To the design office,

We buy theatre equipment for a group of public hospitals. We will tender for a mobile robot arm cart for knee replacement: its arm holds and guides a powered bone saw while the surgeon leads it by hand. We expect 100 carts a year.

With its castors turned any way, the cart must stand within 700 x 900 mm and weigh no more than 225 kg. The tool mounting face must reach 700 mm from the arm's vertical axis, at heights of 800 to 1,000 mm. The arm carries 7 kg, saw included. Staff lean on it, so with the arm out it must stand a 150 N sideways push 1.2 m above the floor. They must also be able to push the middle of the arm aside while the saw stays put.

The arm should return to a point within 0.2 mm, and so should the saw's teeth after the saw has been off. The saw and its holder are steam sterilised at 134 °C. Saline gets spilled over everything. Wet hand tools, up to 2 kg, need a place on the cart.

Tools fit ISO 9409-1-50-7-M6. Our cameras recognise a tool by four 24 mm reflective discs, whose six distances must differ by at least 3.5 mm. Supply is 230 V, 1,200 W at most, to IEC 60601-1. In an emergency stop or a mains failure the arm must hold its place, and staff must be able to wheel the cart away without power. A faulty arm is exchanged whole, in the hospital.

This is a premium product. Accuracy and uptime come first, but bids are also compared on price. We take it that you and your suppliers can machine, mould, forge, cast, form, weld, print and coat, and build electronics.

Regards,
Theatre Equipment Purchasing

## Design

## What a knee cut asks of the cart

The worst case is the arm level, straight out to the side, with 7 kg on it and somebody leaning on it. I put the shoulder 1,207.5 mm above the floor and make upper arm and forearm 400 mm each, with 126 mm from wrist to tool face. That reaches 926 mm.

- Holding at the shoulder: arm and 2 kg saw, an estimated 93 N m; the other 5 kg, centred at the tool face, adds 5 × 9.81 × 0.926 = 45. Total 138 N m. With its centre 0.1 m further out it would be 5 N m more, which turns no verdict below.
- Push about the floor: 150 × 1.2 = 180 N m.

## Standing still on a hospital floor

Castors trail by 40 mm, so their stance depends on how they last swivelled. With all of them turned inward, the tipping line passes about 138 mm from the middle.

| Choice | At the brief's limits | Verdict |
|---|---|---|
| Locked castors only | 200 × 9.81 × 0.138 − 138 = 133 N m, against 180 | tips |
| More ballast on castors | needs (180 + 138) / (9.81 × 0.138) = 235 kg | over 225 kg |
| Floor jacks | 200 × 9.81 × 0.176 − 138 = 207 N m | chosen |
| Six axes | with the saw fixed, the elbow is fixed too | can't be pushed aside |
| Seven axes | the elbow swings round the shoulder-wrist line | chosen |
| Force sensor at the wrist | doesn't feel a hand on the elbow | loses |
| Torque sensor in each joint | feels a push on the elbow | chosen |
| Planetary gears, 3 arcmin of play | 0.00087 × 926 = 0.8 mm at the tool | over 0.2 mm |
| Strain wave gears | no working backlash, wide bore | chosen |

Four jacks stand at x = ±176 to ±180 mm and one at the nose. Each stops at 300 N, so they take 1,500 of 1,962 N and the castors stay on the floor. Four ballast plates of 170 x 250 x 20 mm add 27 kg low down.

## Seven drives, two gear sizes

The flexspline is held and the circular spline drives the link, so a 160:1 gear reduces by 161.

| Axis | Worst hold, N m | Axis rated / peak | Brake at the output |
|---|---|---|---|
| A1 | no weight; 150 N at the tool gives 139 | 67 / 176 | 1.2 × 161 = 193 |
| A2 | 138 | 67 / 176 | 193 |
| A3, A4 | 7 × 9.81 × 0.6 = 41, plus the forearm | 67 / 110 | 193 |
| A5 | 7 × 9.81 × 0.2 = 14, wrist bent | 67 / 110 | 193 |
| A6 | 14, plus the wrist's own weight | 18 / 40 | 0.4 × 121 = 48 |
| A7 | 7 kg, 0.1 m off axis: 7 | 18 / 40 | 48 |

A2's motor gives 1.25 × 161 = 201 N m before gear losses. Its gear may average 108 N m. The saw's 93 is under that, but 7 kg at full stretch is not.

Each drive has a crossed roller bearing, which takes the link's tilt; its capacity is to be confirmed with its maker. Peak torque crosses the cup's flange by friction: eight M4 at 4.5 kN on a 37 mm circle need 176 / (36,000 × 0.0185) = 0.26. Dry metal doesn't give that reliably, so a diamond shim goes in. The output flange is bored through, so the wave generator goes in last and in plain view.

## Links that come apart

The roll links stand on a ring that a split vee clamp holds to the drive. Its 32 kN opens at 32,000 × 0.044 / 2 = 704 N m, against 138 + 150 × 0.1825 = 165 at A1. The pitch links are screwed to their drives by eight M5, under covers.

## The saw's seat

The saw turns on a 12 mm ground sleeve, and a 5 mm pin 26 mm away sets one of three angles. With 0.02 mm of play in each, the teeth, 158 mm out, stray by 0.02 / 26 × 158 + 0.01 = 0.13 mm either way. The knob only holds it together. The standard screws and pins here are A4 stainless.

## Materials and processes at 100 a year

| Pieces | Material | Process, and what it asks |
|---|---|---|
| Frame | S235 | laser-cut plate, sawn tube, welded; most holes made in jigs |
| Links, arm base, wrist housing | A356 | sand cast; link walls 4.5 mm, metal left at the ends for machining |
| Shoulder and elbow cover | PC-ABS | moulded; one shape serves both, so 200 a year share a mould; 0.6° draft |
| Forearm and wrist covers, collar | PA12 | sintered; no tool |
| Deck, front shell, sides | ABS | vacuum-formed; rounded edges, draft |
| Rear cover | DC01, 1.5 mm | turret-punched, louvred, bent |
| Drive flanges, lids, sensors | 7075-T6 | turned, then milled or drilled |
| Motor and gear housings | 6061-T6 | turned, drilled |
| Motor shafts | 42CrMo4 | turned, two flats milled |
| Saw adapter | 7075-T6 | turned and milled, anodised |
| Swivel plate, array | 304 | laser cut, machined |
| Blade | 420 | laser cut, hardened, ground |
| Tray | 5052-H32 | laser cut, rolled, welded, tumbled |

Gears, motors, brakes, bearings, encoders, jacks, castors, controller, power units and saw handpiece are bought.

## Power, stop and cables

Mains passes a medical isolating transformer and a backup supply. Outputs add up to 48 × 13 + 24 × 8 + 36 × 5 = 996 W, so 1,200 W leaves 204 W for brakes, logic and losses.

The stop cuts the brakes' line at once and the motors' rail 0.3 s later, so the motors hold the arm until the spring brakes have it.

The harness, two 2 mm power wires and a 2.8 mm screened cable, runs through tubes of 12 mm bore, and 8 mm in the wrist. The saw's lead stays outside, so that it comes off with the saw.

## Where the saline goes

A silicone apron closes the gap between arm and deck and sheds outside the cart. Foam lies along the deck's sides, and the louvres open downward. Hand tools lie in a drained tray at the front.

## Assembly and exchange

Drives are built and run in, then joined to the links on the bench, with the harness threaded from the base outward. The frame gets its jacks, equipment and skin. The arm then goes in whole: its 200 mm base passes the deck's 203 mm opening. Four M8 and two pins hold it, one pin in a slot, so any arm fits any cart. A hand plugs it in through a hatch in the deck's rear wall.

## Check against the brief

- Floor space: met, 600 x 761 mm against 700 x 900 with the castors at their worst.
- Mass: met as drawn, 200 kg as estimated against 225. The changes named at the end must fit into the 25 kg between.
- Reach: met, √(926² − 407.5²) = 831 mm against 700 at 800 mm height, with A2 at 116 of its 120°.
- 7 kg: missed at full stretch. There 138 N m is under the 176 peak but over the 108 average, so for short times only. A2 needs a third, larger gear size that may average well over this estimate. It makes the shoulder wider and heavier, and its cover no longer fits the elbow's mould, so moulding 100 a year of each must be costed against sintering. The drive, and the links that hold it, have to be worked out.
- 150 N push: met on the jacks, 207 against 180 N m, provided that the finished cart weighs at least (180 + 138) / (9.81 × 0.176) = 184 kg. It is to be weighed, and ballast added if it falls short. On castors it is not, so the cart is moved with the arm folded. The controls enforce that: the jacks' switch lifts them only while the controller finds the arm folded, and the arm reaches out only when all five stand. With a dead controller the switch still lowers them, but only a spanner frees the cart.
- Middle of the arm pushed aside: the seventh axis allows it, except at full stretch; how lightly it gives way, at the elbow and under the surgeon's hand on the saw, is to be tested.
- Arm's return within 0.2 mm: to be tested.
- Saw refitted within 0.2 mm: missed at worst. 0.13 mm either way can be 0.26 mm between two fittings, and the adapter's own fit comes on top. The camera can't be trusted to see the shift: the discs move with the saw, but less than its teeth, and about as little as a tracking camera errs. In both seats a spring must push the play to the same side each time; its place and force have to be worked out, and the scatter left is to be measured.
- Steam at 134 °C: to be tested; the markers come off first.
- Spills: to be tested, but not with the tool flange as drawn: it is bare 7075, which pits in saline, and must be anodised.
- Hand tools: met; 20 N hangs on an M8 bolt.
- Tool face: met, with seven M6 and a 6 mm dowel hole on a 50 mm circle, a 63 mm pilot and a 31.5 mm bore. Disc distances: met, the closest two differ by 4.1 mm.
- 230 V, 1,200 W and IEC 60601-1: to be tested, once the brakes, the logic, the losses and the battery's charging have been added up against the 204 W left.
- Hold on stop or mains failure: met by the brakes, 193 against 138 N m. Battery time is to be tested.
- Moving without power: missed with the arm out. A spanner winds each jack pad up by 4 mm, to be tested on uneven floors. But an arm that has stopped stretched out can't be folded then, and on its castors the cart resists only 133 N m. The brakes need a held button with its own battery that frees one joint at a time, while two people bear the arm, up to 138 / 0.926 = 149 N at the tool face. One line feeds all seven brakes, so how the button picks a joint, even one whose board is dead, has to be worked out.
- Arm exchange: met for fit, 200 mm through 203, with four M8 and one plug. How the arm is lifted isn't shown; its mass and its lifting points have to be worked out.
- 100 a year: met by these processes. Price: not costed, which must be done before the bid.
- Uptime: not shown. The life of the gears, and of the harness that twists in the joints, has to be worked out and then proved on a rig.

Weak spot I accept: the rear cover needs deburring by hand.

Two I don't: the brakes have no hand release, so a dead arm stays where it is, even on top of somebody, and the saw comes off by its knob; the button above is to cure that. The saw's lead can catch, and has only about 70 mm to spare in the farthest pose, so it could jerk the saw in the cut. It must be longer and clipped along the links; the slack that each joint needs between the clips has to be worked out, and tried in every pose.

Five changes are still missing from the model that follows, and all of them hold up its release: the tool flange's anodising, A2's larger gear, the springs in the saw's seats, the brakes' button, and the saw's longer lead with its clips.

design.py (build123d, millimetres) builds the pieces and their assembly, and ends with product, the parts list, where each made piece names the folder of its shop programs. Its other words: bodies: what moves as one, the first standing still; joins: how the copies of a body hold; joints: a tree, each at 0 in the pose drawn; stops: copies that meet at the end of a range; couples: gears, screws, belts and cables; rolls: how it runs on the floor; cables: drawn only; order: each copy with the way it comes from, and how far; show: about six seconds of the product at work; along: threaded on before the wire is fixed; yearly: how many are made in a year; spec: the ratings, loads, sizes and flows of such a product; drives: what moves each axis; tools: tool points with their payload; tolerances: datums, sizes and fits that matter, by piece. Part 1 of 5:

FILE: design.py
"""Arm cart of an orthopaedic surgical robot: a seven-axis, torque-sensing arm with a bone saw, on a four-castor cart."""

import functools
import math
from collections import namedtuple

from build123d import *


# ---------------------------------------------------------------- skeleton
ARM_FOOT_Z = 1025  # floor to the A1 seam
BASE_H = 157.5  # base face to the A1 seam
SEAM = 182.5  # roll seam to the next pitch axis
LIMB = 400  # shoulder to elbow, and elbow to wrist
BAND_Z = 184  # pitch axis to the lower edge of a band
WRIST_Z = 81  # A6 axis to the A7 band
FLANGE_Z = 126  # A6 axis to the tool face
LINK_R = 68
WRIST_R = 52
POSE = (-9, -24, 11, 101, 3, 93, 37)  # A1 to A7, from the upright arm
LIMITS = (170, 120, 170, 120, 170, 120, 175)

# ---------------------------------------------------------------- flowing bodies
# A row is one cross section, square to the XZ plane: its inner point (x, z), its outer point (x, z), its half width,
# and how full its inner and its outer half are (2 is an ellipse). The origin is where the link's two axes cross.
ROLL_LINK_ROWS = (  # links 1 and 3
    (68, -182.5, -68, -182.5, 68, 2, 2),
    (65.5, -166, -69.5, -163, 67, 2, 2),
    (57, -149, -74, -143, 66, 2, 2),
    (42, -131, -82, -121, 64, 2.1, 2),
    (24, -112, -93, -94, 62, 2.1, 2.1),
    (9, -96, -104, -63, 61, 2.1, 2.1),
    (0, -83, -113, -31, 61.5, 2.1, 2.2),
    (-3.5, -75, -115, 0, 63, 2, 2.2),
    (-4, -71, -107, 27, 64.5, 2, 2.2),
    (-3.6, -69.2, -89, 48, 66, 2, 2.1),
    (-2.8, -68.4, -63, 61.5, 67, 2, 2),
    (-1.6, -68.1, -32, 66.7, 67.7, 2, 2),
    (-0.3, -68, -0.3, 68, 68, 2, 2),
)
PITCH_LINK_ROWS = (  # links 2 and 4
    (-68, 184, 68, 184, 68, 2, 2),
    (-66.5, 165, 69, 164, 67.5, 2, 2),
    (-60, 145, 73, 143, 66.5, 2, 2),
    (-44, 125, 81, 120, 65, 2.1, 2),
    (-24, 107, 92, 93, 63.5, 2.1, 2.1),
    (-8, 92, 104, 63, 62.5, 2.1, 2.1),
    (0.5, 81, 114, 31, 62.5, 2.1, 2.2),
    (3.5, 74.5, 116, 0, 63.5, 2, 2.2),
    (4, 71, 107, -27, 65, 2, 2.1),
    (3.6, 69.2, 88, -48, 66, 2, 2.1),
    (2.8, 68.4, 62, -61.5, 67, 2, 2),
    (1.6, 68.1, 32, -66.7, 67.7, 2, 2),
    (0.3, 68, 0.3, -68, 68, 2, 2),
)
FOREARM_ROWS = (  # link 5
    (68, -182.5, -68, -182.5, 68, 2, 2),
    (66, -166, -69, -168, 67.5, 2, 2),
    (57, -147, -72, -152, 66, 2, 2),
    (35, -128, -77, -135, 63, 2.1, 2),
    (2, -115, -84, -117, 58, 2.3, 2.1),
    (-31, -103, -91, -99, 54, 2.3, 2.2),
    (-53, -86, -97, -78, 51, 2.3, 2.3),
    (-62, -68, -102, -54, 50.5, 2.4, 2.4),
    (-63.5, -58, -105, -27, 51.5, 2.4, 2.6),
    (-63.5, -54.5, -105, 2, 52, 2.2, 2.5),
    (-63, -53, -98, 29, 52, 2, 2.2),
    (-62.3, -52.3, -83, 47, 52, 2, 2),
    (-61.3, -52, -61.3, 52, 52, 2, 2),
)
WRIST_ROWS = (  # link 6
    (-60.7, 52, -60.7, -52, 52, 2, 2),
    (-60, 52.1, -44, -62, 53, 2, 2),
    (-59, 52.3, -24, -76, 54, 2, 2),
    (-58, 52.6, -1, -87, 55, 2, 2.1),
    (-57, 53.1, 24, -90, 56, 2, 2.2),
    (-56.2, 53.9, 47, -79, 56.5, 2, 2.3),
    (-55.4, 55, 62, -53, 57, 2, 2.3),
    (-54.6, 57, 64, -20, 56.5, 2, 2.2),
    (-53.8, 61, 61, 16, 55.5, 2, 2.1),
    (-52.8, 69, 56, 50, 53.5, 2, 2),
    (-52, 81, 52, 81, 52, 2, 2),
)
CAST_WALL = 4.5
COVER_WALL = 2.5
COVER_DRAFT, COVER_BOSS_WALL, COVER_RIB = 0.6, 1.8, 1.4
GATE_RIB_L, GATE_PAD = 16, (COVER_RIB, 6)  # the moulded cover's rib runs on inward of its screw, and carries a pad for the gate over the link's opening
GASKET_T, GASKET_FREE = 1, 1.5  # closed-cell foam, as squeezed and as cut
LAND_Z = 0.1  # a land under each cover screw stops the squeeze this much further on
# A cover: its parting plane (z outward), its screws as (u, v, direction of the wall that carries the lug), their size, and how many of them lie in open scoops.
Cover = namedtuple("Cover", "plane screws thread scoops")
COVER_SLANT = math.radians(13)
WRIST_COVER_SLANT = math.radians(40)
LINK_COVER = Cover(Plane((49, 0, 0), (0, 1, 0), (math.cos(COVER_SLANT), 0, -math.sin(COVER_SLANT))), ((57, 30, 0), (-57, 30, 180), (0, 108, 90)), 4, 2)
FOREARM_COVER = Cover(Plane((-84, 0, 0), (0, -1, 0), (-1, 0, 0)), ((34, -57, 0), (-34, -57, 180), (0, 37, 90)), 3, 0)
WRIST_COVER = Cover(Plane((13, 0, 0), (0, 1, 0), (math.cos(WRIST_COVER_SLANT), 0, -math.sin(WRIST_COVER_SLANT))), ((43, -56, -25), (-43, -56, -155), (0, 48, 90)), 4, 2)
COVER_THREAD_L = 8
LUG_D = 12
LUG_DEPTH = 13
COVER_SEAT = 3.2  # plastic under a cover screw's head
# Where a wall runs out flat into a cover's plane, the link ends in a land and the cover in a lip, so that neither has a feather edge.
RIM_LAND_T, LINK_LAND_V = 3.5, 104  # the land's thickness, and where that of links 2 and 4 begins
LIP_T, LINK_LIP, FOREARM_LIP = 1, (83, 46), (-66.5, 49)  # the lips lie in the seams: their thickness, and each one's centre (v) and radius

# ---------------------------------------------------------------- screws and fits
PITCH = {2: 0.4, 2.5: 0.45, 3: 0.5, 4: 0.7, 5: 0.8, 6: 1, 8: 1.25, 10: 1.5, 12: 1.75, 16: 1}
CORE = {2: 1.6, 2.5: 2.05, 3: 2.5, 4: 3.3, 5: 4.2, 6: 5, 8: 6.8, 10: 8.5, 12: 10.2, 16: 15}
CLEAR = {2: 2.4, 2.5: 2.9, 3: 3.4, 4: 4.5, 5: 5.5, 6: 6.6, 8: 9, 10: 11, 12: 13.5}
CAP_HEAD = {2: (3.8, 1.5), 2.5: (4.5, 2), 3: (5.5, 2.5), 4: (7, 3), 5: (8.5, 4), 6: (10, 5), 8: (13, 6), 10: (16, 8)}  # ISO 4762: head, key
BUTTON_HEAD = {2.5: (4.7, 1.3, 1.5), 3: (5.7, 1.65, 2), 4: (7.6, 2.2, 2.5), 5: (9.5, 2.75, 3), 8: (14, 4.4, 5)}  # ISO 7380: head, height, key
SUNK_HEAD = 2.24  # ISO 10642: head over thread
SLIP = 0.04  # play of a small pilot, and the bond line of a glued seat
WIDE_SLIP = 0.08  # play of the wide pilots
SEAT_SLIP = 0.1  # play of a drive's pilot in its link
FINE, WIDE_FINE = 0.01, 0.02  # play of the gauged pilots that centre a gear and its shaft: the two splines stand within 0.02 of one axis
TIGHT = 0.01  # interference of a ball bearing on its shaft (k5)
PRESS, TUBE_PRESS = 0.02, 0.04  # interference of the wave generator, which a puller takes off again, and of the aluminium cable tube
PILOT_ZONE, DOWEL_ZONE = 0.04, 0.025  # position of a pilot and of the dowel's hole beside it, which have to go home at once
LEAD = 0.5  # lead-in chamfer


# ---------------------------------------------------------------- joint drives
class Drive:
    """Sizes of a joint drive. Its axis is z; the output face is z = 0 and the motor lies below."""

    def __init__(self, **sizes):
        self.__dict__.update(sizes, sizes=sizes)
        self.z_race = -self.pilot_h - self.ring_t  # top of the crossed roller bearing
        self.z_clamp = self.z_race - self.roller[2]
        self.z_mount = self.z_clamp - 3  # face that seats in the link
        self.z_teeth = self.z_clamp + HEEL  # rear face of the circular spline
        self.z_spline = self.z_teeth + self.spline_w
        self.z_sensor = self.z_spline - self.cup_l - SHIM_T
        self.z_motor = self.z_sensor - self.sensor_t
        self.z_stack = self.z_motor - 1 - self.winding_h - self.stack_l  # rear face of the laminations
        self.z_floor = self.z_stack - self.winding_h - 1
        self.z_rear = self.z_floor - 5.5
        self.z_brake = self.z_rear - self.brake_l
        self.z_motor_ring = self.z_brake - 0.5 - ENCODER_W
        self.z_output_ring = self.z_motor_ring - 1 - ENCODER_W
        self.z_front = self.z_spline + 2  # rear face of the front ball bearing
        self.z_mount_head = -self.pilot_h - BUTTON_HEAD[self.mount_screw[0]][1] - 0.2
        self.dowel_r = self.rim_d / 2 - 4
        self.gauge_lead_r = self.motor_d / 2 + GAUGE_BUSH_D / 2 + 0.2
        self.z_spring = self.z_front + self.front_bearing[2]
        self.z_tube_seat = self.z_spring + self.spring.fitted  # inner end of the cable tube's seat
        self.tube_seat_d = self.tube_d + 1
        self.lid_d = self.teeth_d + 2  # passes the wave generator
        self.z_ears = self.z_lid - LID_EAR_T
        self.ear_angles = spaced(self.screws // 2, 81 / self.screws)  # between a spline screw and a link screw
        self.z_bearing = self.z_floor - self.rear_bearing[2]  # rear face of the rear ball bearing
        self.z_circlip = self.z_bearing - CIRCLIP_PLAY - self.circlip.t


def spaced(count, start=0):
    return [start + 360 * k / count for k in range(count)]


SHIM_T = 0.2
# Each clamp ring of the crossed roller bearing stands on its race and on a heel, with its screws between them, so that it presses the race whatever the race's width.
HEEL, OUTER_HEEL_W = 0.2, 2
# The gear pushes the motor shaft along its axis, either way: 141 N at peak torque, 47 N in the wrist. The rear ball bearing takes that, its outer ring
# clamped by a plate and its inner ring between a shoulder and a circlip. The front one floats, and a wave spring preloads the two.
Spring = namedtuple("Spring", "d bore t fitted free newtons")
Circlip = namedtuple("Circlip", "groove t width")
CIRCLIP_PLAY, CIRCLIP_SLOT = 0.03, 0.1  # behind the bearing, and how much wider its groove is
BEARING_PLATE_T, BEARING_PLATE_W, PLATE_SCREW, PLATE_SCREW_OUT = 1.5, 4.8, (2, 6), 2.1  # width and screws, from the bearing's rim
LID_EAR_T, LID_EAR_W, LID_POCKET_W, LID_SCREW = 3, 6.6, 7, (2.5, 8)
LID_WAIST, LID_CORNER_R, LID_STEP = 1.5, 2.2, 0.3  # between its ears the lid is milled this far inside its pilot, and this far under the ears
ENCODER_W, MOTOR_RING_W = 4, 3.5
TUBE_BOSS_H, TUBE_HEAD_H = 4, 1.5
GAUGE_BUSH_D = 6  # passes the gauges' plug
DIAPHRAGM_T = 0.5
LARGE = Drive(  # A3 to A5
    rim_d=96, pilot_h=11, ring_t=5, roller=(90, 106, 8), lip_seal=(104, 3), clamp_d=94, clamp_t=3,
    flange_d=124, mount_pcd=114, mount_screw=(4, 20), body_d=104, body_bore=84, dowel=(4, 10),
    spline_d=85, spline_w=10, spline_pcd=75, spline_screw=(4, 20), link_screw=(5, 16), screws=8, teeth_d=63.5,
    cup_l=32, boss_d=46, boss_t=3, boss_bore=28, cup_pcd=37, cup_screw=(4, 16), cup_plate_t=5,
    sensor_d=100, sensor_t=6, sensor_pcd=92, sensor_screw=(4, 20), pocket_r=34, pocket_w=12, shaft_seal=(30, 3),
    stator_d=70, stack_l=10, winding_h=5, gap_d=51, rotor_bore=40, motor_d=76, motor_flange_t=4, lead_r=31, lead_d=5,
    front_bearing=(20, 32, 7), rear_bearing=(30, 37, 4), tail_bearing=(15, 21, 4), wave_bore=22, shaft_d=24, shaft_bore=17, hub_d=27, ring_bore=25,
    brake_d=56, brake_l=13, brake_pcd=50, brake_screw=(3, 25), ear_h=7, encoder_d=41, tube_d=16, tube_bore=12,
    spring=Spring(31.6, 26.4, 0.4, 1.6, 3, 50), circlip=Circlip(29, 1.5, 2.3), z_lid=-5.1, lid_boss_d=44, skirt=5, flat=0.7, standoff_l=25, ratio=160)
LONG = Drive(**{**LARGE.sizes, "stack_l": 18})  # A1 and A2: the same drive round a longer motor
SMALL = Drive(  # A6 and A7
    rim_d=74, pilot_h=7, ring_t=4, roller=(70, 81, 5), lip_seal=(80, 2.5), clamp_d=73, clamp_t=2.5,
    flange_d=97, mount_pcd=88.5, mount_screw=(3, 16), body_d=81, body_bore=61, dowel=(3, 8),
    spline_d=60, spline_w=6, spline_pcd=54, spline_screw=(3, 16), link_screw=(4, 12), screws=6, teeth_d=43,
    cup_l=15, boss_d=34, boss_t=2, boss_bore=21, cup_pcd=27.5, cup_screw=(3, 12), cup_plate_t=4,
    sensor_d=76, sensor_t=5, sensor_pcd=68, sensor_screw=(3, 16), pocket_r=24, pocket_w=9, shaft_seal=(22, 2.5),
    stator_d=50, stack_l=8, winding_h=4, gap_d=35, rotor_bore=26, motor_d=54, motor_flange_t=5, lead_r=23.4, lead_d=2.5,
    front_bearing=(15, 24, 5), rear_bearing=(20, 27, 4), tail_bearing=(10, 15, 4), wave_bore=16, shaft_d=18, shaft_bore=12, hub_d=19, ring_bore=18,
    brake_d=44, brake_l=11, brake_pcd=38, brake_screw=(2.5, 20), ear_h=5, encoder_d=28, tube_d=11, tube_bore=8,
    spring=Spring(23.7, 19.5, 0.3, 1.2, 2, 30), circlip=Circlip(19.2, 1.2, 1.75), z_lid=-0.1, lid_boss_d=32, skirt=2, flat=0.4, standoff_l=45, ratio=120)
DRIVES = [LONG, LONG, LARGE, LARGE, LARGE, SMALL, SMALL]
MOUNT_ANGLES = [22.5 + 45 * k for k in range(8)]
RING_ANGLES = [0, 90, 180, 270]
MOUNT_DOWEL_ANGLE = 45
SENSOR_ANGLES = [30 + 60 * k for k in range(6)]
POCKET_ANGLES = [0, 90, 180, 270]
POCKET_ARC = 56  # leaves beams 8 wide in the large sensor and 5 in the small one
BRAKE_ANGLES = [65, 115, 245, 295]
MOTOR_LEAD_ANGLE, SENSOR_LEAD_ANGLE = 38, 14
# Sockets of a joint board, in its drive's frame: (radius, angle, how far the mouth is turned from facing outward). The first four lie on its back and are entered
# from the side, so that their plugs stay within the bore that the drive is pushed through; the others face the drive.
SOCKETS = {"bus": (38.7, -20, 82), "bus signals": (44.5, 13, 0), "tube": (14, 0, 180), "tube signals": (18.8, -37, 217),
           "motor": (37.5, 35, 0), "gauge": (41.5, 18, 0), "motor reader": (41.5, 6, 0), "brake": (41.5, -4.5, 0), "output reader": (41.5, -15, 0)}
BUS_PITCH, PHASE_PITCH = 5, 3.96  # XT30, and JST VH
STANDOFF_R = 33
STANDOFF_ANGLES = [0, 75, -75]
STANDOFF_STUD = 4.5
STACK_STANDOFF_L = 22  # between the wrist's two boards
BOARD_R, BOARD_W, BOARD_NOTCH_R, BOARD_T = 47, 74, 11, 1.6
# A roll link's foot is bolted to a ring, and a split vee clamp under the band wedges that ring's lip and the roll flange's lip together.
VEE_Z, VEE_LIP, VEE_ROOT_R, VEE_FLANK = -5, 2.5, 44, 15  # the face where the lips meet, their thickness at the rim, their root and their flank's angle
VEE_GROOVE_Z, VEE_PILOT_D = -10.7, LARGE.lid_boss_d
CLAMP_D, CLAMP_W, CLAMP_GAP, CLAMP_SCREW, CLAMP_SCREW_X, CLAMP_SEAT = 132.5, 11, 1.5, (4, 35), 57, 24
FOOT_SCREW, FOOT_DOWEL = (5, 16), (5, 16)

# Where the drives sit in the links
ROLL_SEAT = Pos(0, 0, LIMB - SEAM - 1)
ROLL_FOOT = Pos(0, 0, -SEAM - 1)
BASE_SEAT = Location((0, 0, BASE_H - 1), (0, 0, 90))
PITCH_SEAT = Plane((22, 0, 0), (0, 0, -1), (1, 0, 0)).location
WRIST_SEAT = Plane((-72, 0, 0), (0, 0, -1), (-1, 0, 0)).location
FLANGE_SEAT = Location((0, 0, 97), (0, 0, 0))
SEAT_T = 11  # ring that takes the mounting screws
WEB_T = {LARGE: 8, SMALL: 6}  # web that the output is screwed to
WEB_BORE = {LARGE: 50, SMALL: 36}
FOOT_Z, FOOT_BORE, FOOT_T = 1, 56, 10  # face, cable way and top of a foot's floor, in its drive's frame

# ---------------------------------------------------------------- bands, grip, flange and base
BAND_T, BAND_W, BAND_GAP = 1, 33, 0.6
BAND_SCREW_Z, BAND_SCREW_ANGLE = 197, 6
WRIST_BAND_W, WRIST_BAND_BORE, WRIST_SPIGOT_H = 7, 101, 4.5
GRIP_SCREWS_Z = (160, 175)
GRIP_PAD_Y = 64.5  # milled seat under link 4
GRIP_FOOT_W, GRIP_FOOT_Z = 16, (151, 182)
GRIP_ROOT, GRIP_LEAN = (88, 192), 36  # (y, z) of the grip's root, and its lean toward the wrist
GRIP_L, GRIP_NECK_D, GRIP_D = 92, 19, 28
DISC_D, DISC_T, DISC_STEP, DISC_STEP_D, CAP_PCD = 99, 6, 2, 71, 88
CAP_SHOULDER_Z, CAP_TOP_Z, CAP_NECK_D, CAP_NECK_Z, CAP_POCKET_Z, CAP_POCKET_W = 104, 116, 70, 119, 103.5, 12
CAP_ANGLES = spaced(8)
TOOL_PILOT_D, TOOL_BORE, TOOL_PCD = 63, 31.5, 50  # ISO 9409-1-50-7-M6
BASE_D, BASE_FLANGE_T, BASE_PCD, BASE_CONE_D, BASE_WALL = 200, 14, 182, 164, 6  # passes the deck's opening, so that the arm comes off whole
BASE_PIN_D, BASE_SLOT_L = 6, 8  # one locating pin stands in a reamed hole, the other in a radial slot
BASE_SOCKET_Z, BASE_SOCKET_R = 32, 78

# ---------------------------------------------------------------- saw, in the frame of the tool flange
ADAPTER_T, ADAPTER_ARM_W, ADAPTER_ARM_Y, ADAPTER_EDGE_R = 18, 40, (-10, 10), 3
ADAPTER_FOOT_W, ADAPTER_FLARE_H, ADAPTER_FLARE_R = 54, 11, 20
CHECK_SCREW_AT = (-14, 156)  # (x, z) of the screw head on which the tracked probe checks the tool's calibration
SWIVEL_Z, SWIVEL_ANGLE = 204, 4
SWIVEL_D, SWIVEL_T, SWIVEL_EAR_X, SWIVEL_EAR_W, SWIVEL_BLEND = 66, 10, 48, 20, 16
# The swivel turns on a ground sleeve, and a pin sets it in one of three holes. With their play the teeth stand within 0.15, and the knob only holds it together
SWIVEL_SLEEVE, SLEEVE_IN_PLATE, SWIVEL_PIN, SWIVEL_PIN_R, SWIVEL_STEPS, SWIVEL_PLAY = (9, 12, 12), 3, (5, 16), 26, (-30, 0, 30), 0.02
PIN_PRESS, SLEEVE_PRESS = 0.02, 0.04  # the seats of pin and sleeve are this much under size, so that both stay tight in steam and while the saw runs
KNOB_D, KNOB_T, KNOB_WING, KNOB_SINK = 32, 6, (4, 9), 1.5
SAW_Y, SAW_D, SAW_REAR_X, SAW_NOSE_X, SAW_PIVOT_X = -37, 30, 108, -30, -68
SAW_SCREWS = ((-15, 7), (-15, -7), (15, 7), (15, -7))
SAW_GRIP = ((46, 0, 0, 44, 25), (58, -40, 2, 38, 26), (68, -72, 4, 37, 27), (75, -97, 5.5, 43, 27), (80, -108, 6, 38, 27))  # sections: x, y, z, length and width
BLADE_Y, BLADE_L, BLADE_W, BLADE_T = -24, 90, 20, 1.2  # 1
# The teeth stand proud of both faces, so that the blade follows freely in its kerf, and their tips are bevelled to the left and right in turn
BLADE_TEETH, TOOTH_H, TOOTH_BAND, TOOTH_SET, TOOTH_BEVEL, TOOTH_BEVEL_W = 8, 2.5, 4, 0.15, 45, 2.2
STALK_D, STALK_L, STALK_ROOT_D, STALK_ROOT_L, STALK_SINK, ARRAY_T = 8, 62, 12, 16, 3, 3
MARKERS = ((-28, 27), (32, 34), (24, -30), (-24, -42))  # a tracking camera needs their six distances to differ by 3.5 or more
MARKER_D, MARKER_H, MARKER_STEM = 24, 16, 7

# ---------------------------------------------------------------- cart skin; the arm's axis is x = y = 0
SEAM_Y, SEAM_Z, SEAM_X = -170, 823, 198  # where deck, front shell and side meet
FRONT_LEAN, SIDE_LEAN, SIDE_TOE = 4.5, 3, 2.5
SKIRT_Z = 150
SHOULDER_Z, SHOULDER_R = 912, 75
CROWN, CROWN_R = (45, 964), 350  # (y, z) corners of the deck's profile
DECK_REAR, DECK_REAR_LEAN, DECK_CORNER_R, DECK_EDGE_R = (228, 978), 3, 45, 8
HATCH_Z, HATCH_WINDOW, HATCH_SIZE, HATCH_T, HATCH_PITCH = 892, (140, 72, 10), (166, 114, 10), 2, (72, 96)  # in the deck's rear wall, behind the arm's socket
BOSS_R, BOSS_Z, BOSS_DRAFT, BOSS_BLEND, BOSS_HOLE = 117, 1004, 10, 14, 203
COLLAR_R, COLLAR_Z = 107, 1023
APRON_T, APRON_HOLE, APRON_GRIP = 2, 14, 0.3  # rubber apron under the collar: thickness, holes over the base's bolts, and how tight it sits on base and pegs
DECK_GAP, DECK_GASKET_FREE, SIDE_GASKET_W = 2, 3, 10  # foam between deck and side panels
DECK_WALL, SHELL_WALL, PANEL_WALL, TRIM_WALL = 3, 3.1, 3, 2.35  # as drawn out of 6.35, 4, 3 and 2.5 mm sheet
SHELL_L, SHELL_DEPTH, SHELL_CURL_R, SHELL_DRAFT = 668, 50, 42, 3
TRIM_H, TRIM_DRAFT, TRIM_REAR_Y = 12, 60, 28
POD_Y, POD_Z, POD_H = (176, 470), (215, 640), 28
BUSTLE_Y, BUSTLE_Z, BACK_Y, BACK_T = 476, 722, 222, 1.5  # rear cover
RAIL_Y, RAIL_Z, RAIL_X, RAIL_R, RAIL_END_Y, RAIL_SECTION = 286, 969, 162, 42, 224, (16, 40, 4)
RAIL_POST_X, RAIL_POST_Z = 108, 962.5
BUTTON_AT = (-124, 90)
SAW_SOCKET_AT = (-30, 152)
SHELL_SCREW_X, SHELL_SCREW_D = 170, 20
PORT_DROP, PORT_D, PORT_L, PORT_PCD = 39, 46, 20, 34  # below the seam, along the front
TRAY_L, TRAY_W, TRAY_H, TRAY_R, TRAY_T, TRAY_Y, TRAY_Z = 262, 64, 72, 18, 2, -180, 914  # sheet stiff enough to tumble, and the tightest corners that the rolls bend in it
TRAY_ROWS, TRAY_HOLES_X, TRAY_SLOTS_X, TRAY_SLOT = (12, 29, 46, 62), (-50, 0, 50), (-76, -25, 25, 76), (28, 4)
BRACKET_W, BRACKET_T, BRACKET_FLANGE, BRACKET_SCREW_X = 184, 4, 34, 60

# ---------------------------------------------------------------- cart frame and equipment
PLATE_Z, PLATE_T, PLATE_Y = 160, 12, (-185, BUSTLE_Y - BACK_T)
POST, POST_WALL, POST_X, POST_Y = 40, 3, 125, (-70, 150)
ARM_PLATE_T, ARM_PLATE_X, ARM_PLATE_Y = 20, 150, (-115, 210)
SHELF_Z, SHELF_T, SHELF_Y = 690, 5, (-140, 180)
BAR_L, BAR_T, BAR_SPAN, STUB, STUB_Z = 372, 8, (-66, 18), 30, 795
UPRIGHT_W, UPRIGHT_Z = 40, (790, 970)
BALLAST_L, BALLAST_H, BALLAST_T, BALLAST_X, BALLAST_Y, BALLAST_BOLT = 170, 250, 20, 111, (40, 263), 60
CASTOR_D, CASTOR_W, CASTOR_WHEEL_W, CASTOR_TRAIL = 125, 94, 24, 40
CASTORS = ((-190, -130, 90), (190, -130, 90), (-165, 410, 90), (165, 410, 90))  # x, y, way it trails
JACKS = ((-180, 12, 0), (180, 12, 0), (-176, 268, 0), (176, 268, 0), (0, -148, 90))  # x, y and turn: four as far out as the castors' swing allows, and one at the nose
JACK_D, JACK_H, JACK_STROKE, JACK_PAD_Z, JACK_SCREW_Y = 50, 280, 140, 135, 35  # the last 5 of the stroke are for a hollow in the floor
JACK_RELEASE = 4  # thread left free over each pad: a spanner winds the pad up off the floor if the power fails
PEDAL_PIVOT, PEDAL_L, PEDAL_T, PEDAL_W, PEDAL_RISE, PEDAL_SWING = (62, -70), 43, 8, 36, 20, 25  # of the rear castors
NOSE_FOOT = (130, 30)  # shows under the front shell
TAB_W, TAB_FOOT, TAB_H, TAB_T, TAB_HOLE = 30, 32, 32, 5, 20
TABS = ((-40, PLATE_Z + PLATE_T), (130, PLATE_Z + PLATE_T), (340, PLATE_Z + PLATE_T), (-110, SHELF_Z + SHELF_T), (140, SHELF_Z + SHELF_T))
SHELL_BLOCK_X, SHELL_BLOCK_Y = 145, -160
# A box of equipment: middle of its underside, its size, its screws' spacing, and its sockets as (face, two coordinates on it).
Unit = namedtuple("Unit", "at size screws sockets")
CONTROLLER = Unit((0, 132, PLATE_Z + PLATE_T), (190, 500, 483), (164, 400), {
    "mains": ("top", -68, 128), "arm": ("top", 0, 73), "stop": ("top", -25, 73), "24 V": ("top", -50, 73), "saw": ("top", 50, 73), "network": ("right", 225, 280),
    "fan 1": ("left", 225, 388), "fan 2": ("right", 225, 388), "jacks": ("front", 23, 390)})
TRANSFORMER = Unit((0, 428, PLATE_Z + PLATE_T), (230, 84, 225), (180, 56), {"in": ("left", -20, 190), "out": ("right", -20, 190)})  # its sockets face sideways, away from the vents
BACKUP = Unit((0, 50, SHELF_Z + SHELF_T), (170, 240, 125), (140, 190), {"in": ("rear", 68, 25), "key": ("rear", 68, 60), "controller": ("rear", -68, 25), "supply": ("front", -55, 90), "saw": ("front", 35, 90)})
BATTERY_DOOR = (100, 100)  # in the backup supply's rear face, behind the rear cover
SUPPLY = Unit((-125, 40, SHELF_Z + SHELF_T), (30, 160, 98), (0, 118), {"mains": ("top", 0, -60), "jacks": ("top", 0, 10), "24 V": ("top", 0, 40)})
SAW_DRIVER = Unit((125, 40, SHELF_Z + SHELF_T), (56, 150, 100), (0, 118), {"mains": ("top", 0, -60), "enable": ("top", 0, 40), "saw": ("top", 0, 10)})
JACK_BOX = Unit((0, -102, SHELF_Z + SHELF_T), (170, 52, 64), (140, 0), {
    "24 V": ("left", -10, 18), "stop": ("left", -10, 46),
    **{name: ("front", 23 * k, 25) for k, name in enumerate(("jack 3", "jack 1", "switch", "jack 5", "controller", "jack 2", "jack 4"), -3)}})
FAN_X, FAN_Z, FAN_SIZE, FAN_T, FAN_HOLES = 70, 560, 92, 25, 82.5
INLET_AT, NETWORK_AT, KEY_AT, EARTH_AT, COVER_EARTH_AT = (-145, 270), (140, 270), (140, 650), (-145, 450), (-145, 215)
JACK_SWITCH_AT, SWITCH_HOLE, SWITCH_NOTCH, SWITCH_DEPTH = (-140, 650), 22.3, (3.2, 25.9), 45  # IEC 60947-5-1, 22 mm
VENT_Z, VENT_PITCH = 460, 88
LOUVRE, LOUVRE_PITCH, LOUVRE_ROWS = (82, 16, 10), 18.5, 4  # length, width and height: the hoods open downward, and shed what runs off the ledge
INLET_CUT, INLET_FLANGE, INLET_DEPTH, INLET_SCREW_X = (27.5, 47.5), (31, 51.5, 3), 24, 20  # IEC 60320 C14 with switch and fuse
INLET_LIVE_Y, INLET_EARTH_Y, INLET_TAB_L = 14, -11.5, 8
BACK_SCREW_Z, BACK_BEND_R = 805, 12


# ================================================================ helpers
def slope(degrees):
    return math.tan(math.radians(degrees))


def flow_section(xi, zi, xo, zo, half, full_in, full_out):
    """The +Y half of one cross section of a flowing body."""
    middle, across = Vector(xi + xo, 0, zi + zo) / 2, Vector(xi - xo, 0, zi - zo) / 2
    points = []
    for k in range(13):
        c, s = math.cos(k * math.pi / 12), math.sin(k * math.pi / 12)
        full = full_out + (full_in - full_out) * (1 + c) / 2
        r = (abs(c) ** full + abs(s) ** full) ** (-1 / full)
        points.append(middle + across * (r * c) + Vector(0, half * r * s, 0))
    way = Vector(0, half * math.pi / 12, 0)
    return Edge.make_spline(points, [way, -way], parameters=list(range(13)), scale=False)


def inset(rows, wall):
    """The rows of the room that a wall of this thickness leaves."""
    out = []
    for k, row in enumerate(rows):
        before, after = rows[max(k - 1, 0)], rows[min(k + 1, len(rows) - 1)]
        chord = Vector(row[2] - row[0], row[3] - row[1])
        run = Vector(after[2] - before[2], after[3] - before[3]).normalized()
        inward = Vector(run.Y, -run.X) * -math.copysign(wall, chord.X * run.Y - chord.Y * run.X)
        run = Vector(after[0] - before[0], after[1] - before[1]).normalized()
        chord = chord.normalized()
        step = chord * (wall / max(abs(chord.X * run.Y - chord.Y * run.X), 0.3))
        if k in (0, len(rows) - 1):
            step, inward = chord * wall, chord * -wall
        out.append((row[0] + step.X, row[1] + step.Y, row[2] + inward.X, row[3] + inward.Y, row[4] - wall, *row[5:]))
    return out


def refined(rows):
    """The rows with one more between each two, on a smooth curve."""
    ends = [[3 * a - 3 * b + c for a, b, c in zip(*three)] for three in (rows[:3], rows[:-4:-1])]
    rows, out = [ends[0], *rows, ends[1]], []
    for k in range(1, len(rows) - 2):
        out += [rows[k], [(9 * (b + c) - a - d) / 16 for a, b, c, d in zip(*rows[k - 1:k + 3])]]
    return [*out, rows[-2]]


@functools.cache
def flow(rows, wall=0):
    """A smooth solid through the rows; with a wall, the room inside it."""
    sections = [flow_section(*row) for row in refined(inset(rows, wall) if wall else rows)]
    side = Shell.make_loft([Wire([edge]) for edge in sections]).face()
    ends = [Face(Wire([edge, edge.mirror(Plane.XZ)])) for edge in (sections[0], sections[-1])]
    return Solid(Shell([side, side.mirror(Plane.XZ), *ends])).fix()


def outline(points):
    """A closed face in the XY plane. A third number at a point chamfers that corner, or rounds it if negative."""
    corners = []
    for before, point, after in zip([points[-1], *points], points, [*points[1:], points[0]]):
        here, size = Vector(*point[:2]), point[2] if len(point) > 2 else 0
        back, on = (Vector(*before[:2]) - here).normalized(), (Vector(*after[:2]) - here).normalized()
        half = math.radians(back.get_angle(on)) / 2
        leg = size if size >= 0 else -size / math.tan(half)
        crest = here + (back + on).normalized() * (-size / math.sin(half) + size) if size < 0 else None
        corners.append((here + back * leg, crest, here + on * leg))
    edges = []
    for (start, crest, end), following in zip(corners, [*corners[1:], corners[0]]):
        if (end - start).length > 1e-6:
            edges.append(Edge.make_line(start, end) if crest is None else Edge.make_three_point_arc(start, crest, end))
        if (following[0] - end).length > 1e-6:
            edges.append(Edge.make_line(end, following[0]))
    face = Face(Wire(edges))
    return face if face.normal_at().Z > 0 else -face


def turn(profile, mode=Mode.ADD, at=Location()):
    """Revolves a profile of (r, z) points about the z axis of a place."""
    revolve(at * (Plane.XZ * outline(profile)), Axis(at.position, Plane(at).z_dir), mode=mode)


def ring(bore, d, z0, z1, lead=0):
    """The profile of a plain ring, or of a rod if the bore is 0."""
    inner = lead if bore else 0
    return [(bore / 2, z0, inner), (d / 2, z0, lead), (d / 2, z1, lead), (bore / 2, z1, inner)]


def polar(r, angles, z=0, flip=False):
    """Places on a circle; flipped, their z points down."""
    return [Rot(0, 0, a) * Pos(r, 0, z) * Rot(180 * flip, 0, 0) for a in angles]


def radial(r, angles, z):
    """Places on a cylinder, with z pointing outward."""
    return [Rot(0, 0, a) * Pos(r, 0, z) * Rot(0, 90, 0) for a in angles]


def within(frames, places):
    """Each of the places in each of the frames."""
    return [frame * place for frame in (frames if isinstance(frames, list) else [frames]) for place in places]


# A set of like holes. Each place is a mouth, and the hole runs along its -z. Kinds: drill, ream, tap (d is the thread),
# sink (countersunk for a screw of size d), face (a flat counterbore), bore (a fitted one). A blind tapped hole is drilled three pitches past its thread.
Holes = namedtuple("Holes", "name kind d depth places blind above", defaults=(False, 0))
UP = (Align.CENTER, Align.CENTER, Align.MIN)
DOWN = (Align.CENTER, Align.CENTER, Align.MAX)


def drill(table):
    """Cuts sets of holes; 'above' is how far curved or slanting metal stands over the mouth."""
    for row in table:
        r = (CLEAR[row.d] if row.kind == "sink" else row.d) / 2
        profile = [(0, row.above), (r, row.above), (r, -row.depth), (0, -row.depth)]
        if row.kind == "sink":
            rim = SUNK_HEAD * row.d / 2
            profile[1:2] = [(rim, 0), (r, r - rim)]
        if row.kind in ("tap", "ream") and row.blind:
            core, more = (CORE[row.d] / 2, 3 * PITCH[row.d]) if row.kind == "tap" else (r - 0.1, 1)
            profile[3:] = [(core, -row.depth), (core, -row.depth - more), (0, -row.depth - more)]
        tool = Solid.revolve(Plane.XZ * outline(profile), 360, Axis.Z)
        add([place * tool for place in row.places], mode=Mode.SUBTRACT)


def hex_socket(key, top, depth):
    extrude(Plane.XY.offset(top) * Face(Wire.make_polygon([p.position for p in polar(key / math.sqrt(3), spaced(6))])), -depth, mode=Mode.SUBTRACT)


# ================================================================ standard parts
@functools.cache
def make_cap_screw(d, length):
    head, key = CAP_HEAD[d]
    with BuildPart() as screw:
        turn([(0, -length), (d / 2, -length), (d / 2, 0), (head / 2, 0), (head / 2, d), (0, d)])
        hex_socket(key, d, 0.55 * d)
    return screw.part


@functools.cache
def make_button_screw(d, length):
    head, height, key = BUTTON_HEAD[d]
    with BuildPart() as screw:
        turn([(0, -length), (d / 2, -length), (d / 2, 0), (head / 2, 0), (head / 2, 0.25 * height), (0.4 * head, 0.7 * height), (0.65 * key, height), (0, height)])
        hex_socket(key, height, 0.6 * height)
    return screw.part


@functools.cache
def make_sunk_screw(d, length):
    rim = SUNK_HEAD * d / 2
    with BuildPart() as screw:
        turn([(0, -length), (d / 2, -length), (d / 2, d / 2 - rim), (rim, 0), (0, 0)])
        hex_socket(BUTTON_HEAD[d][2], 0, 0.4 * d)
    return screw.part


def make_ring(bore, d, z0, z1, lead=0):
    """Any bought part that is a plain ring or pin: seal, shim, dowel, encoder ring, rotor."""
    with BuildPart() as part:
        turn(ring(bore, d, z0, z1, lead))
    return part.part


def make_nut(d, flats, height):
    with BuildPart() as nut:
        with BuildSketch():
            RegularPolygon(flats / 2, 6, major_radius=False)
            Circle(d / 2, mode=Mode.SUBTRACT)
        extrude(amount=height)
    return nut.part


def make_lock_nut(d, flats, height, overall):
    with BuildPart() as nut:
        add(make_nut(d, flats, height))
        turn([(d / 2, height), (0.47 * flats, height), (0.4 * flats, overall), (d / 2, overall)])
    return nut.part


def make_bearing_ring(size, z, outer):
    """One ring of a rolling bearing; the rolling elements are drawn as a vee on the inner ring."""
    bore, d, width = size
    middle, gap, vee = (bore + d) / 4, (d - bore) / 16, min(width, (d - bore) / 2) / 4
    side, r = (1, d / 2) if outer else (-1, bore / 2)
    race = middle + 0.01 * side
    with BuildPart() as part:
        turn([(r, z, 0.3), (middle + gap * side, z), (middle + gap * side, z + width / 2 - vee - 0.3), (race, z + width / 2 - vee), (race + vee, z + width / 2),
              (race, z + width / 2 + vee), (middle + gap * side, z + width / 2 + vee + 0.3), (middle + gap * side, z + width), (r, z + width, 0.3)])
    return part.part


def make_standoff(length):
    """Hexagon standoff M3, with its stud below z = 0."""
    with BuildPart() as standoff:
        with BuildSketch():
            RegularPolygon(2.75, 6, major_radius=False)
        extrude(amount=length)
        Cylinder(1.5, STANDOFF_STUD, align=DOWN)
        with Locations((0, 0, length)):
            Cylinder(1.5, 7, align=DOWN, mode=Mode.SUBTRACT)
    return standoff.part


# ================================================================ joint drive
# Output flange -> circular spline -> flexspline cup -> torque sensor -> gear housing -> link.
def vee(r):
    """How thick a lip of the vee joint is at this radius."""
    return VEE_LIP + ((LARGE.rim_d - WIDE_SLIP) / 2 - r) * slope(VEE_FLANK)


def output_flange_profile(s, roll=False):
    """Its bore passes the wave generator, which goes in last, when the two splines stand round and centred."""
    rim, seat, bore, face = (s.rim_d - WIDE_SLIP) / 2, s.roller[0] / 2, s.lid_d / 2, VEE_Z if roll else 0
    spline, floor = (s.spline_d + FINE) / 2, s.z_spline + SHIM_T
    return [(bore, face, LEAD), (rim, face, LEAD), (rim, s.z_race), (seat, s.z_race), (seat, s.z_teeth + HEEL, LEAD), (spline, s.z_teeth + HEEL, LEAD), (spline, floor), (bore, floor)]


def vee_groove():
    """The groove behind a roll flange's lip, from the lip's edge round to the seal's land."""
    rim = (LARGE.rim_d - WIDE_SLIP) / 2
    return [(rim, VEE_Z - VEE_LIP), (VEE_ROOT_R, VEE_Z - vee(VEE_ROOT_R)), (VEE_ROOT_R, VEE_GROOVE_Z), (rim - 0.3, VEE_GROOVE_Z), (rim, VEE_GROOVE_Z - 0.3)]


def spline_screws(s):
    return polar(s.spline_pcd / 2, spaced(s.screws), s.z_clamp - s.clamp_t, flip=True)


def link_screws(s, z):
    return polar(s.spline_pcd / 2, spaced(s.screws, 180 / s.screws), z)


FOOT_SCREWS = polar(LARGE.spline_pcd / 2, spaced(LARGE.screws), VEE_Z, flip=True)


def foot_dowel(z, flip=False):
    return polar(LARGE.spline_pcd / 2, [180 / LARGE.screws], z, flip)


def output_flange_holes(s, roll=False):
    face, floor = VEE_Z if roll else 0, s.z_spline + SHIM_T
    spline = Holes("spline screws", "tap", s.spline_screw[0], face - floor, polar(s.spline_pcd / 2, spaced(s.screws), face))
    if roll:
        return [spline, Holes("dowel", "ream", FOOT_DOWEL[0], face - floor, foot_dowel(face))]
    return [spline, Holes("link screws", "tap", s.link_screw[0], -floor, link_screws(s, 0)), Holes("dowel", "ream", s.dowel[0], s.dowel[1] / 2 + 0.5, polar(s.dowel_r, [0]), True)]


def lid_screws(s, z):
    return polar(s.spline_pcd / 2, s.ear_angles, z)


def lid_screw_holes(s):
    return Holes("lid screws", "tap", LID_SCREW[0], s.z_ears - s.z_spline - SHIM_T, lid_screws(s, s.z_ears))


def ears(s, width):
    """The lid's ears, or their pockets."""
    with BuildSketch() as sketch:
        with Locations(*polar(s.spline_pcd / 2 - 5, s.ear_angles)):
            SlotCenterToCenter(10, width)
    return sketch.sketch


def output_flange(s, roll=False):
    pockets = Pos(0, 0, s.z_ears) * ears(s, LID_POCKET_W)
    with BuildPart() as flange:
        turn(output_flange_profile(s, roll))
        if roll:
            turn(vee_groove(), Mode.SUBTRACT)
        extrude(pockets, -s.z_ears, mode=Mode.SUBTRACT)
        drill([*output_flange_holes(s, roll), lid_screw_holes(s)])
    return flange.part


def gear_lid_profile(s):
    bore, boss, pilot, ball = s.tube_seat_d / 2, (s.lid_boss_d - SLIP) / 2, (s.lid_d - WIDE_FINE) / 2, (s.front_bearing[1] + FINE) / 2
    rim, low = (s.spline_pcd + LID_EAR_W) / 2 + 0.5, s.z_front - LEAD
    return [(bore, TUBE_BOSS_H, 0.3), (boss, TUBE_BOSS_H, LEAD), (boss, s.z_lid), (rim, s.z_lid), (rim, s.z_ears), (pilot, s.z_ears), (pilot, low, LEAD),
            (ball, low, LEAD), (ball, s.z_tube_seat), (bore, s.z_tube_seat)]


def gear_lid_face(s):
    """Its outline at the ears."""
    lobes, waist = ears(s, LID_EAR_W), s.lid_d / 2 - LID_WAIST
    with BuildSketch() as face:
        Circle(waist)
        add(lobes)
        fillet([v for v in face.vertices() if abs(math.hypot(v.X, v.Y) - waist) < 0.01 and (v.X, v.Y) != (waist, 0)], LID_CORNER_R)
    return face.sketch


def gear_lid_holes(s):
    return [Holes("screws", "sink", LID_SCREW[0], LID_EAR_T, lid_screws(s, s.z_lid))]


def gear_lid(s):
    """Closes the output flange behind the wave generator, and carries the front bearing and the cable tube."""
    waste = Pos(0, 0, s.z_ears - LID_STEP) * (Circle(s.spline_pcd) - gear_lid_face(s))
    with BuildPart() as lid:
        turn(gear_lid_profile(s))
        extrude(waste, LID_EAR_T + LID_STEP, mode=Mode.SUBTRACT)
        drill(gear_lid_holes(s))
    return lid.part


def foot_ring_profile():
    rim, spigot = (LARGE.rim_d - WIDE_SLIP) / 2, (FOOT_BORE - WIDE_SLIP) / 2
    return [(VEE_PILOT_D / 2, VEE_Z, LEAD), (rim, VEE_Z, LEAD), (rim, VEE_Z + VEE_LIP), (VEE_ROOT_R, VEE_Z + vee(VEE_ROOT_R)), (VEE_ROOT_R, FOOT_Z), (spigot, FOOT_Z),
            (spigot, FOOT_Z + 3, LEAD), (VEE_PILOT_D / 2, FOOT_Z + 3, 1)]


FOOT_RING_HOLES = [Holes("foot screws", "sink", FOOT_SCREW[0], FOOT_Z - VEE_Z, FOOT_SCREWS), Holes("dowel", "ream", FOOT_DOWEL[0], FOOT_Z - VEE_Z, foot_dowel(VEE_Z, True))]


def make_foot_ring():
    with BuildPart() as part:
        turn(foot_ring_profile())
        drill(FOOT_RING_HOLES)
    return part.part


CLAMP_BORE, CLAMP_GROOVE_R = 2 * VEE_ROOT_R + 1, LARGE.rim_d / 2 + 0.8
CLAMP_PROFILE = ring(CLAMP_BORE, CLAMP_D, -CLAMP_W / 2, CLAMP_W / 2, 0.3)
CLAMP_HEAD = Plane((CLAMP_SCREW_X, CLAMP_SEAT, 0), (1, 0, 0), (0, 1, 0)).location
CLAMP_NOTCH_X = CLAMP_SCREW_X - CLAMP_SCREW[0]
CLAMP_HOLES = [Holes("screw", "drill", CLEAR[CLAMP_SCREW[0]], CLAMP_SEAT, [CLAMP_HEAD]),
               Holes("other screw", "tap", CLAMP_SCREW[0], 12, [Plane((-CLAMP_SCREW_X, CLAMP_GAP / 2, 0), (1, 0, 0), (0, -1, 0)).location], True)]


def make_foot_clamp():
    """Half of the clamp. Its two screws, at 4.5 kN, wedge the lips together with 32 kN, which keeps them shut to 700 N m of tilt."""
    with BuildPart() as clamp:
        turn(CLAMP_PROFILE)
        turn([(r, way * vee(r)) for r, way in ((VEE_ROOT_R, -1), (CLAMP_GROOVE_R, -1), (CLAMP_GROOVE_R, 1), (VEE_ROOT_R, 1))], Mode.SUBTRACT)
        split(bisect_by=Plane.XZ.offset(-CLAMP_GAP / 2), keep=Keep.BOTTOM)
        with Locations((CLAMP_NOTCH_X, CLAMP_SEAT)):
            Box(20, 20, CLAMP_W, align=(Align.MIN, Align.MIN, Align.CENTER), mode=Mode.SUBTRACT)
        drill(CLAMP_HOLES)
    return clamp.part

def gear_housing_profile(s):
    """Its skirt guides the sensor, and so the flexspline, before the teeth meet."""
    race, pilot, end, rim = s.roller[1] / 2, s.sensor_d / 2, s.z_motor - s.skirt, (s.flange_d - SEAT_SLIP) / 2
    step, room, heel, shoulder = (s.roller[0] + 3 * s.roller[1]) / 8, s.clamp_d / 2 + 1, s.flange_d / 2 - OUTER_HEEL_W, s.z_sensor + SHIM_T
    return [(race, s.z_race - HEEL, LEAD), (heel, s.z_race - HEEL), (heel, s.z_race), (rim, s.z_race, 0.3), (rim, s.z_mount, LEAD), (s.body_d / 2, s.z_mount),
            (s.body_d / 2, end, LEAD), (pilot, end, LEAD), (pilot, shoulder), (s.body_bore / 2, shoulder, 0.3), (s.body_bore / 2, s.z_mount - 1),
            (room, s.z_mount - 1), (room, s.z_clamp - 1), (step, s.z_clamp - 0.5), (step, s.z_clamp), (race, s.z_clamp)]


def gear_housing_holes(s):
    r, top, shoulder = s.mount_pcd / 2, s.z_race - HEEL, s.z_sensor + SHIM_T
    blind, thick = s is not SMALL, top - s.z_mount
    return [Holes("mounting screws", "drill", CLEAR[s.mount_screw[0]], thick, polar(r, MOUNT_ANGLES, top)),
            Holes("ring screws", "tap", 3, thick, polar(r, RING_ANGLES, top)),
            Holes("dowel", "ream", s.dowel[0], thick, polar(r, [MOUNT_DOWEL_ANGLE], top)),
            Holes("sensor screws", "tap", s.sensor_screw[0], 12 if blind else s.z_mount - 1 - shoulder, polar(s.sensor_pcd / 2, SENSOR_ANGLES, shoulder, flip=True), blind)]


def gear_housing(s):
    with BuildPart() as housing:
        turn(gear_housing_profile(s))
        drill(gear_housing_holes(s))
    return housing.part


def outer_ring_profile(s):
    top, seal, bore, r = -s.pilot_h, s.lip_seal[0] / 2, (s.roller[0] + 3 * s.roller[1]) / 8, s.flange_d / 2 - 0.2
    return [(seal, top, 0.3), (r, top, 0.3), (r, s.z_race, 0.3), (bore, s.z_race), (bore, top - s.lip_seal[1]), (seal, top - s.lip_seal[1])]


def outer_ring_holes(s):
    seats = polar(s.mount_pcd / 2, MOUNT_ANGLES, s.z_mount_head)
    return [Holes("heads of the mounting screws", "face", 2 * s.mount_screw[0], 0, seats, above=-s.pilot_h - s.z_mount_head),
            Holes("mounting screws", "drill", CLEAR[s.mount_screw[0]], s.z_mount_head - s.z_race, seats),
            Holes("ring screws", "sink", 3, s.ring_t, polar(s.mount_pcd / 2, RING_ANGLES, -s.pilot_h))]


def outer_ring(s):
    """Carries the lip seal and clamps the outer race: the eight mounting screws pass through it, and four small ones hold it until then."""
    with BuildPart() as part:
        turn(outer_ring_profile(s))
        drill(outer_ring_holes(s))
    return part.part


def inner_ring_profile(s):
    bore, heel = s.teeth_d / 2 + 1, s.spline_pcd / 2 - CLEAR[s.spline_screw[0]] / 2 - 0.3
    return [(bore, 0, 0.3), (s.clamp_d / 2, 0, 0.3), (s.clamp_d / 2, s.clamp_t), (heel, s.clamp_t), (heel, s.clamp_t + HEEL), (bore, s.clamp_t + HEEL)]


def inner_ring_holes(s):
    return [Holes("spline screws", "drill", CLEAR[s.spline_screw[0]], s.clamp_t, polar(s.spline_pcd / 2, spaced(s.screws), s.clamp_t))]


def inner_ring(s):
    """Its rim clamps the inner race, and its heel the circular spline."""
    with BuildPart() as part:
        turn(inner_ring_profile(s))
        drill(inner_ring_holes(s))
    return part.part


def cup_plate_profile(s):
    return ring(s.shaft_d + 1, s.boss_d, 0, s.cup_plate_t, 0.3)


def cup_plate_holes(s):
    return [Holes("cup screws", "tap", s.cup_screw[0], s.cup_plate_t, polar(s.cup_pcd / 2, spaced(s.screws), s.cup_plate_t))]


def cup_plate(s):
    with BuildPart() as plate:
        turn(cup_plate_profile(s))
        drill(cup_plate_holes(s))
    return plate.part


def torque_sensor_profile(s):
    r, bore, spigot, seal = (s.sensor_d - WIDE_FINE) / 2, s.shaft_d / 2 + 0.5, (s.boss_bore - FINE) / 2, s.shaft_seal[0] / 2
    top = s.z_sensor + s.boss_t
    return [(bore, top), (spigot, top, 0.3), (spigot, s.z_sensor), (r, s.z_sensor, LEAD), (r, s.z_motor, 0.3), (seal, s.z_motor, 0.3),
            (seal, s.z_motor + s.shaft_seal[1]), (bore, s.z_motor + s.shaft_seal[1])]


def torque_sensor_holes(s):
    return [Holes("rim screws", "drill", CLEAR[s.sensor_screw[0]], s.sensor_t, polar(s.sensor_pcd / 2, SENSOR_ANGLES, s.z_motor, flip=True)),
            Holes("cup screws", "drill", CLEAR[s.cup_screw[0]], s.sensor_t, polar(s.cup_pcd / 2, spaced(s.screws), s.z_motor, flip=True)),
            Holes("way for the lead", "face", 5, 0, polar(s.gauge_lead_r - 1, [SENSOR_LEAD_ANGLE], s.z_sensor - 2, flip=True), above=s.sensor_t - 2)]


def torque_sensor(s):
    """Four free, waisted beams between hub and rim; their gauged flanks strain by 0.07% (small: 0.05%) at full scale."""
    with BuildPart() as sensor:
        turn(torque_sensor_profile(s))
        with BuildSketch(Plane.XY.offset(s.z_motor)):
            for angle in POCKET_ANGLES:
                SlotArc(Edge.make_circle(s.pocket_r, start_angle=angle - POCKET_ARC / 2, end_angle=angle + POCKET_ARC / 2), s.pocket_w)
        extrude(amount=s.sensor_t, mode=Mode.SUBTRACT)
        drill(torque_sensor_holes(s))
    return sensor.part


def diaphragm(s):
    """Soft sheet over the sensor's windows, which keeps the gear's grease in."""
    with BuildPart() as part:
        with BuildSketch():
            Circle(s.body_bore / 2 - 0.2)
            Circle(s.boss_d / 2 + 0.5, mode=Mode.SUBTRACT)
        extrude(amount=DIAPHRAGM_T)
    return part.part


def motor_housing_profile(s):
    """The flange bears on the sensor's rim only, and stands clear of its beams."""
    stator, ball, flange = (s.stator_d + SLIP) / 2, (s.rear_bearing[1] + FINE) / 2, (s.sensor_d - WIDE_FINE) / 2
    under, land, clear, heel = s.z_motor - s.motor_flange_t, s.pocket_r + s.pocket_w / 2 + 2, s.z_motor - 0.5, s.rear_bearing[1] / 2 + PLATE_SCREW_OUT + 1.5
    return [(stator, clear, LEAD), (land, clear), (land, s.z_motor), (flange, s.z_motor, LEAD), (flange, under, 0.3), (s.motor_d / 2, under), (s.motor_d / 2, s.z_rear, LEAD),
            (ball - 1, s.z_rear), (ball - 1, s.z_bearing), (ball, s.z_bearing), (ball, s.z_floor - HEEL, 0.3), (heel, s.z_floor - HEEL), (heel, s.z_floor),
            (stator - 1, s.z_floor), (stator - 1, s.z_stack), (stator, s.z_stack)]


def plate_screws(s, z, flip=False):
    return polar(s.rear_bearing[1] / 2 + PLATE_SCREW_OUT, RING_ANGLES, z, flip)


def standoffs(s):
    return polar(STANDOFF_R, STANDOFF_ANGLES, s.z_motor - s.motor_flange_t if s is SMALL else s.z_rear, flip=True)


def motor_housing_holes(s):
    wall = s.z_floor - s.z_rear
    return [Holes("sensor screws", "drill", CLEAR[s.sensor_screw[0]], s.motor_flange_t, polar(s.sensor_pcd / 2, SENSOR_ANGLES, s.z_motor)),
            Holes("sensor lead", "drill", GAUGE_BUSH_D, s.motor_flange_t, polar(s.gauge_lead_r, [SENSOR_LEAD_ANGLE], s.z_motor)),
            Holes("motor lead", "drill", s.lead_d + 0.5, s.z_stack - s.z_rear if s is SMALL else wall, polar(s.lead_r, [MOTOR_LEAD_ANGLE], s.z_rear, flip=True)),
            Holes("bearing plate's screws", "tap", PLATE_SCREW[0], wall, plate_screws(s, s.z_rear, flip=True)),
            Holes("brake screws", "tap", s.brake_screw[0], wall, polar(s.brake_pcd / 2, BRAKE_ANGLES, s.z_rear, flip=True)),
            Holes("standoffs", "tap", 3, wall + 1.5, standoffs(s), True) if s is not SMALL else Holes("standoffs", "tap", 3, s.motor_flange_t, polar(STANDOFF_R, STANDOFF_ANGLES, s.z_motor))]


def motor_housing(s):
    with BuildPart() as housing:
        turn(motor_housing_profile(s))
        drill(motor_housing_holes(s))
    return housing.part


def bearing_plate(s):
    """Stands on the rear bearing's outer ring and on a heel, with its screws between them."""
    with BuildPart() as plate:
        with BuildSketch():
            Circle(s.rear_bearing[1] / 2 + BEARING_PLATE_W)
            Circle(s.rear_bearing[1] / 2 - 1, mode=Mode.SUBTRACT)
            with Locations(*plate_screws(s, 0)):
                Circle(CLEAR[PLATE_SCREW[0]] / 2, mode=Mode.SUBTRACT)
        extrude(amount=BEARING_PLATE_T)
    return plate.part


def motor_shaft_profile(s):
    bore, front, wave, neck = s.shaft_bore / 2, (s.front_bearing[0] + TIGHT) / 2, (s.wave_bore + PRESS) / 2, s.shaft_d / 2
    rotor, rear, hub, tail = (s.rotor_bore - SLIP) / 2, (s.rear_bearing[0] + TIGHT) / 2, (s.hub_d - SLIP) / 2, (s.ring_bore - SLIP) / 2
    ball = (s.tail_bearing[1] + FINE) / 2
    nose, stack, seat, ring_z, pocket = s.z_spring, s.z_stack + s.stack_l + 0.5, shaft_flats(s)[1][1], s.z_motor_ring + MOTOR_RING_W, s.z_motor_ring + s.tail_bearing[2] + 0.5
    return [(bore, nose), (front, nose, LEAD), (front, s.z_front), (wave, s.z_front, 0.2), (wave, s.z_teeth), (neck, s.z_teeth, 0.3), (neck, stack),
            (rotor, stack, LEAD), (rotor, s.z_stack), (rotor + 1, s.z_stack), (rotor + 1, s.z_stack - 1), (rear + 1, s.z_stack - 1), (rear + 1, s.z_floor),
            (rear, s.z_floor), (rear, seat, 0.3), (hub, seat), (hub, ring_z, 0.2), (tail, ring_z), (tail, s.z_motor_ring, 0.3),
            (ball, s.z_motor_ring, 0.3), (ball, pocket), (bore, pocket)]


def circlip_groove(s):
    return ring(s.circlip.groove, s.rear_bearing[0] + 1, s.z_circlip, s.z_circlip + s.circlip.t + CIRCLIP_SLOT)


def shaft_flats(s):
    """The flats that drive the wave generator and the brake disc, which slides on its flat: distance from the axis, and the z of their shoulder."""
    return (s.wave_bore / 2 - s.flat, s.z_teeth), (s.hub_d / 2 - s.flat, s.z_rear - 1.8)


def bore_flat(r, z0, z1):
    """The flat in the bore of a hub."""
    with Locations((r + SLIP, 0, z0)):
        Box(0.8, 8, z1 - z0, align=(Align.MIN, Align.CENTER, Align.MIN))


def motor_shaft(s):
    with BuildPart() as shaft:
        turn(motor_shaft_profile(s))
        turn(circlip_groove(s), Mode.SUBTRACT)
        for (r, z), end in zip(shaft_flats(s), (Align.MIN, Align.MAX)):
            with Locations((r, 0, z)):
                Box(5, 20, 40, align=(Align.MIN, Align.CENTER, end), mode=Mode.SUBTRACT)
    return shaft.part


def cable_tube_profile(s):
    bore, seat, tail, head = s.tube_bore / 2, (s.tube_seat_d + TUBE_PRESS) / 2, (s.tail_bearing[0] + TIGHT) / 2, s.tube_d / 2 + 1.5
    bonded = (s.tail_bearing[0] - SLIP) / 2  # seat of the output encoder's ring
    end, shoulder, top = s.z_output_ring - 0.5, s.z_motor_ring + s.tail_bearing[2], TUBE_BOSS_H + TUBE_HEAD_H
    return [(bore, end, 0.3), (bonded, end, 0.3), (bonded, s.z_motor_ring - 0.2), (tail, s.z_motor_ring), (tail, shoulder), (s.tube_d / 2, shoulder), (s.tube_d / 2, s.z_tube_seat - 0.5),
            (seat, s.z_tube_seat), (seat, TUBE_BOSS_H), (head, TUBE_BOSS_H), (head, top, 0.3), (bore, top, 0.3)]


def cable_tube(s):
    """Turns with the output and shields the harness from the motor shaft. Its head seats on the gear's lid, and its tail runs in a ball bearing beside the output encoder's ring."""
    with BuildPart() as tube:
        turn(cable_tube_profile(s))
    return tube.part


def make_roll_flange():
    return output_flange(LARGE, roll=True)


def make_pitch_flange():
    return output_flange(LARGE)


def make_wrist_flange():
    return output_flange(SMALL)


def make_large_gear_lid():
    return gear_lid(LARGE)


def make_small_gear_lid():
    return gear_lid(SMALL)


def make_large_bearing_plate():
    return bearing_plate(LARGE)


def make_small_bearing_plate():
    return bearing_plate(SMALL)


def make_large_gear_housing():
    return gear_housing(LARGE)


def make_small_gear_housing():
    return gear_housing(SMALL)
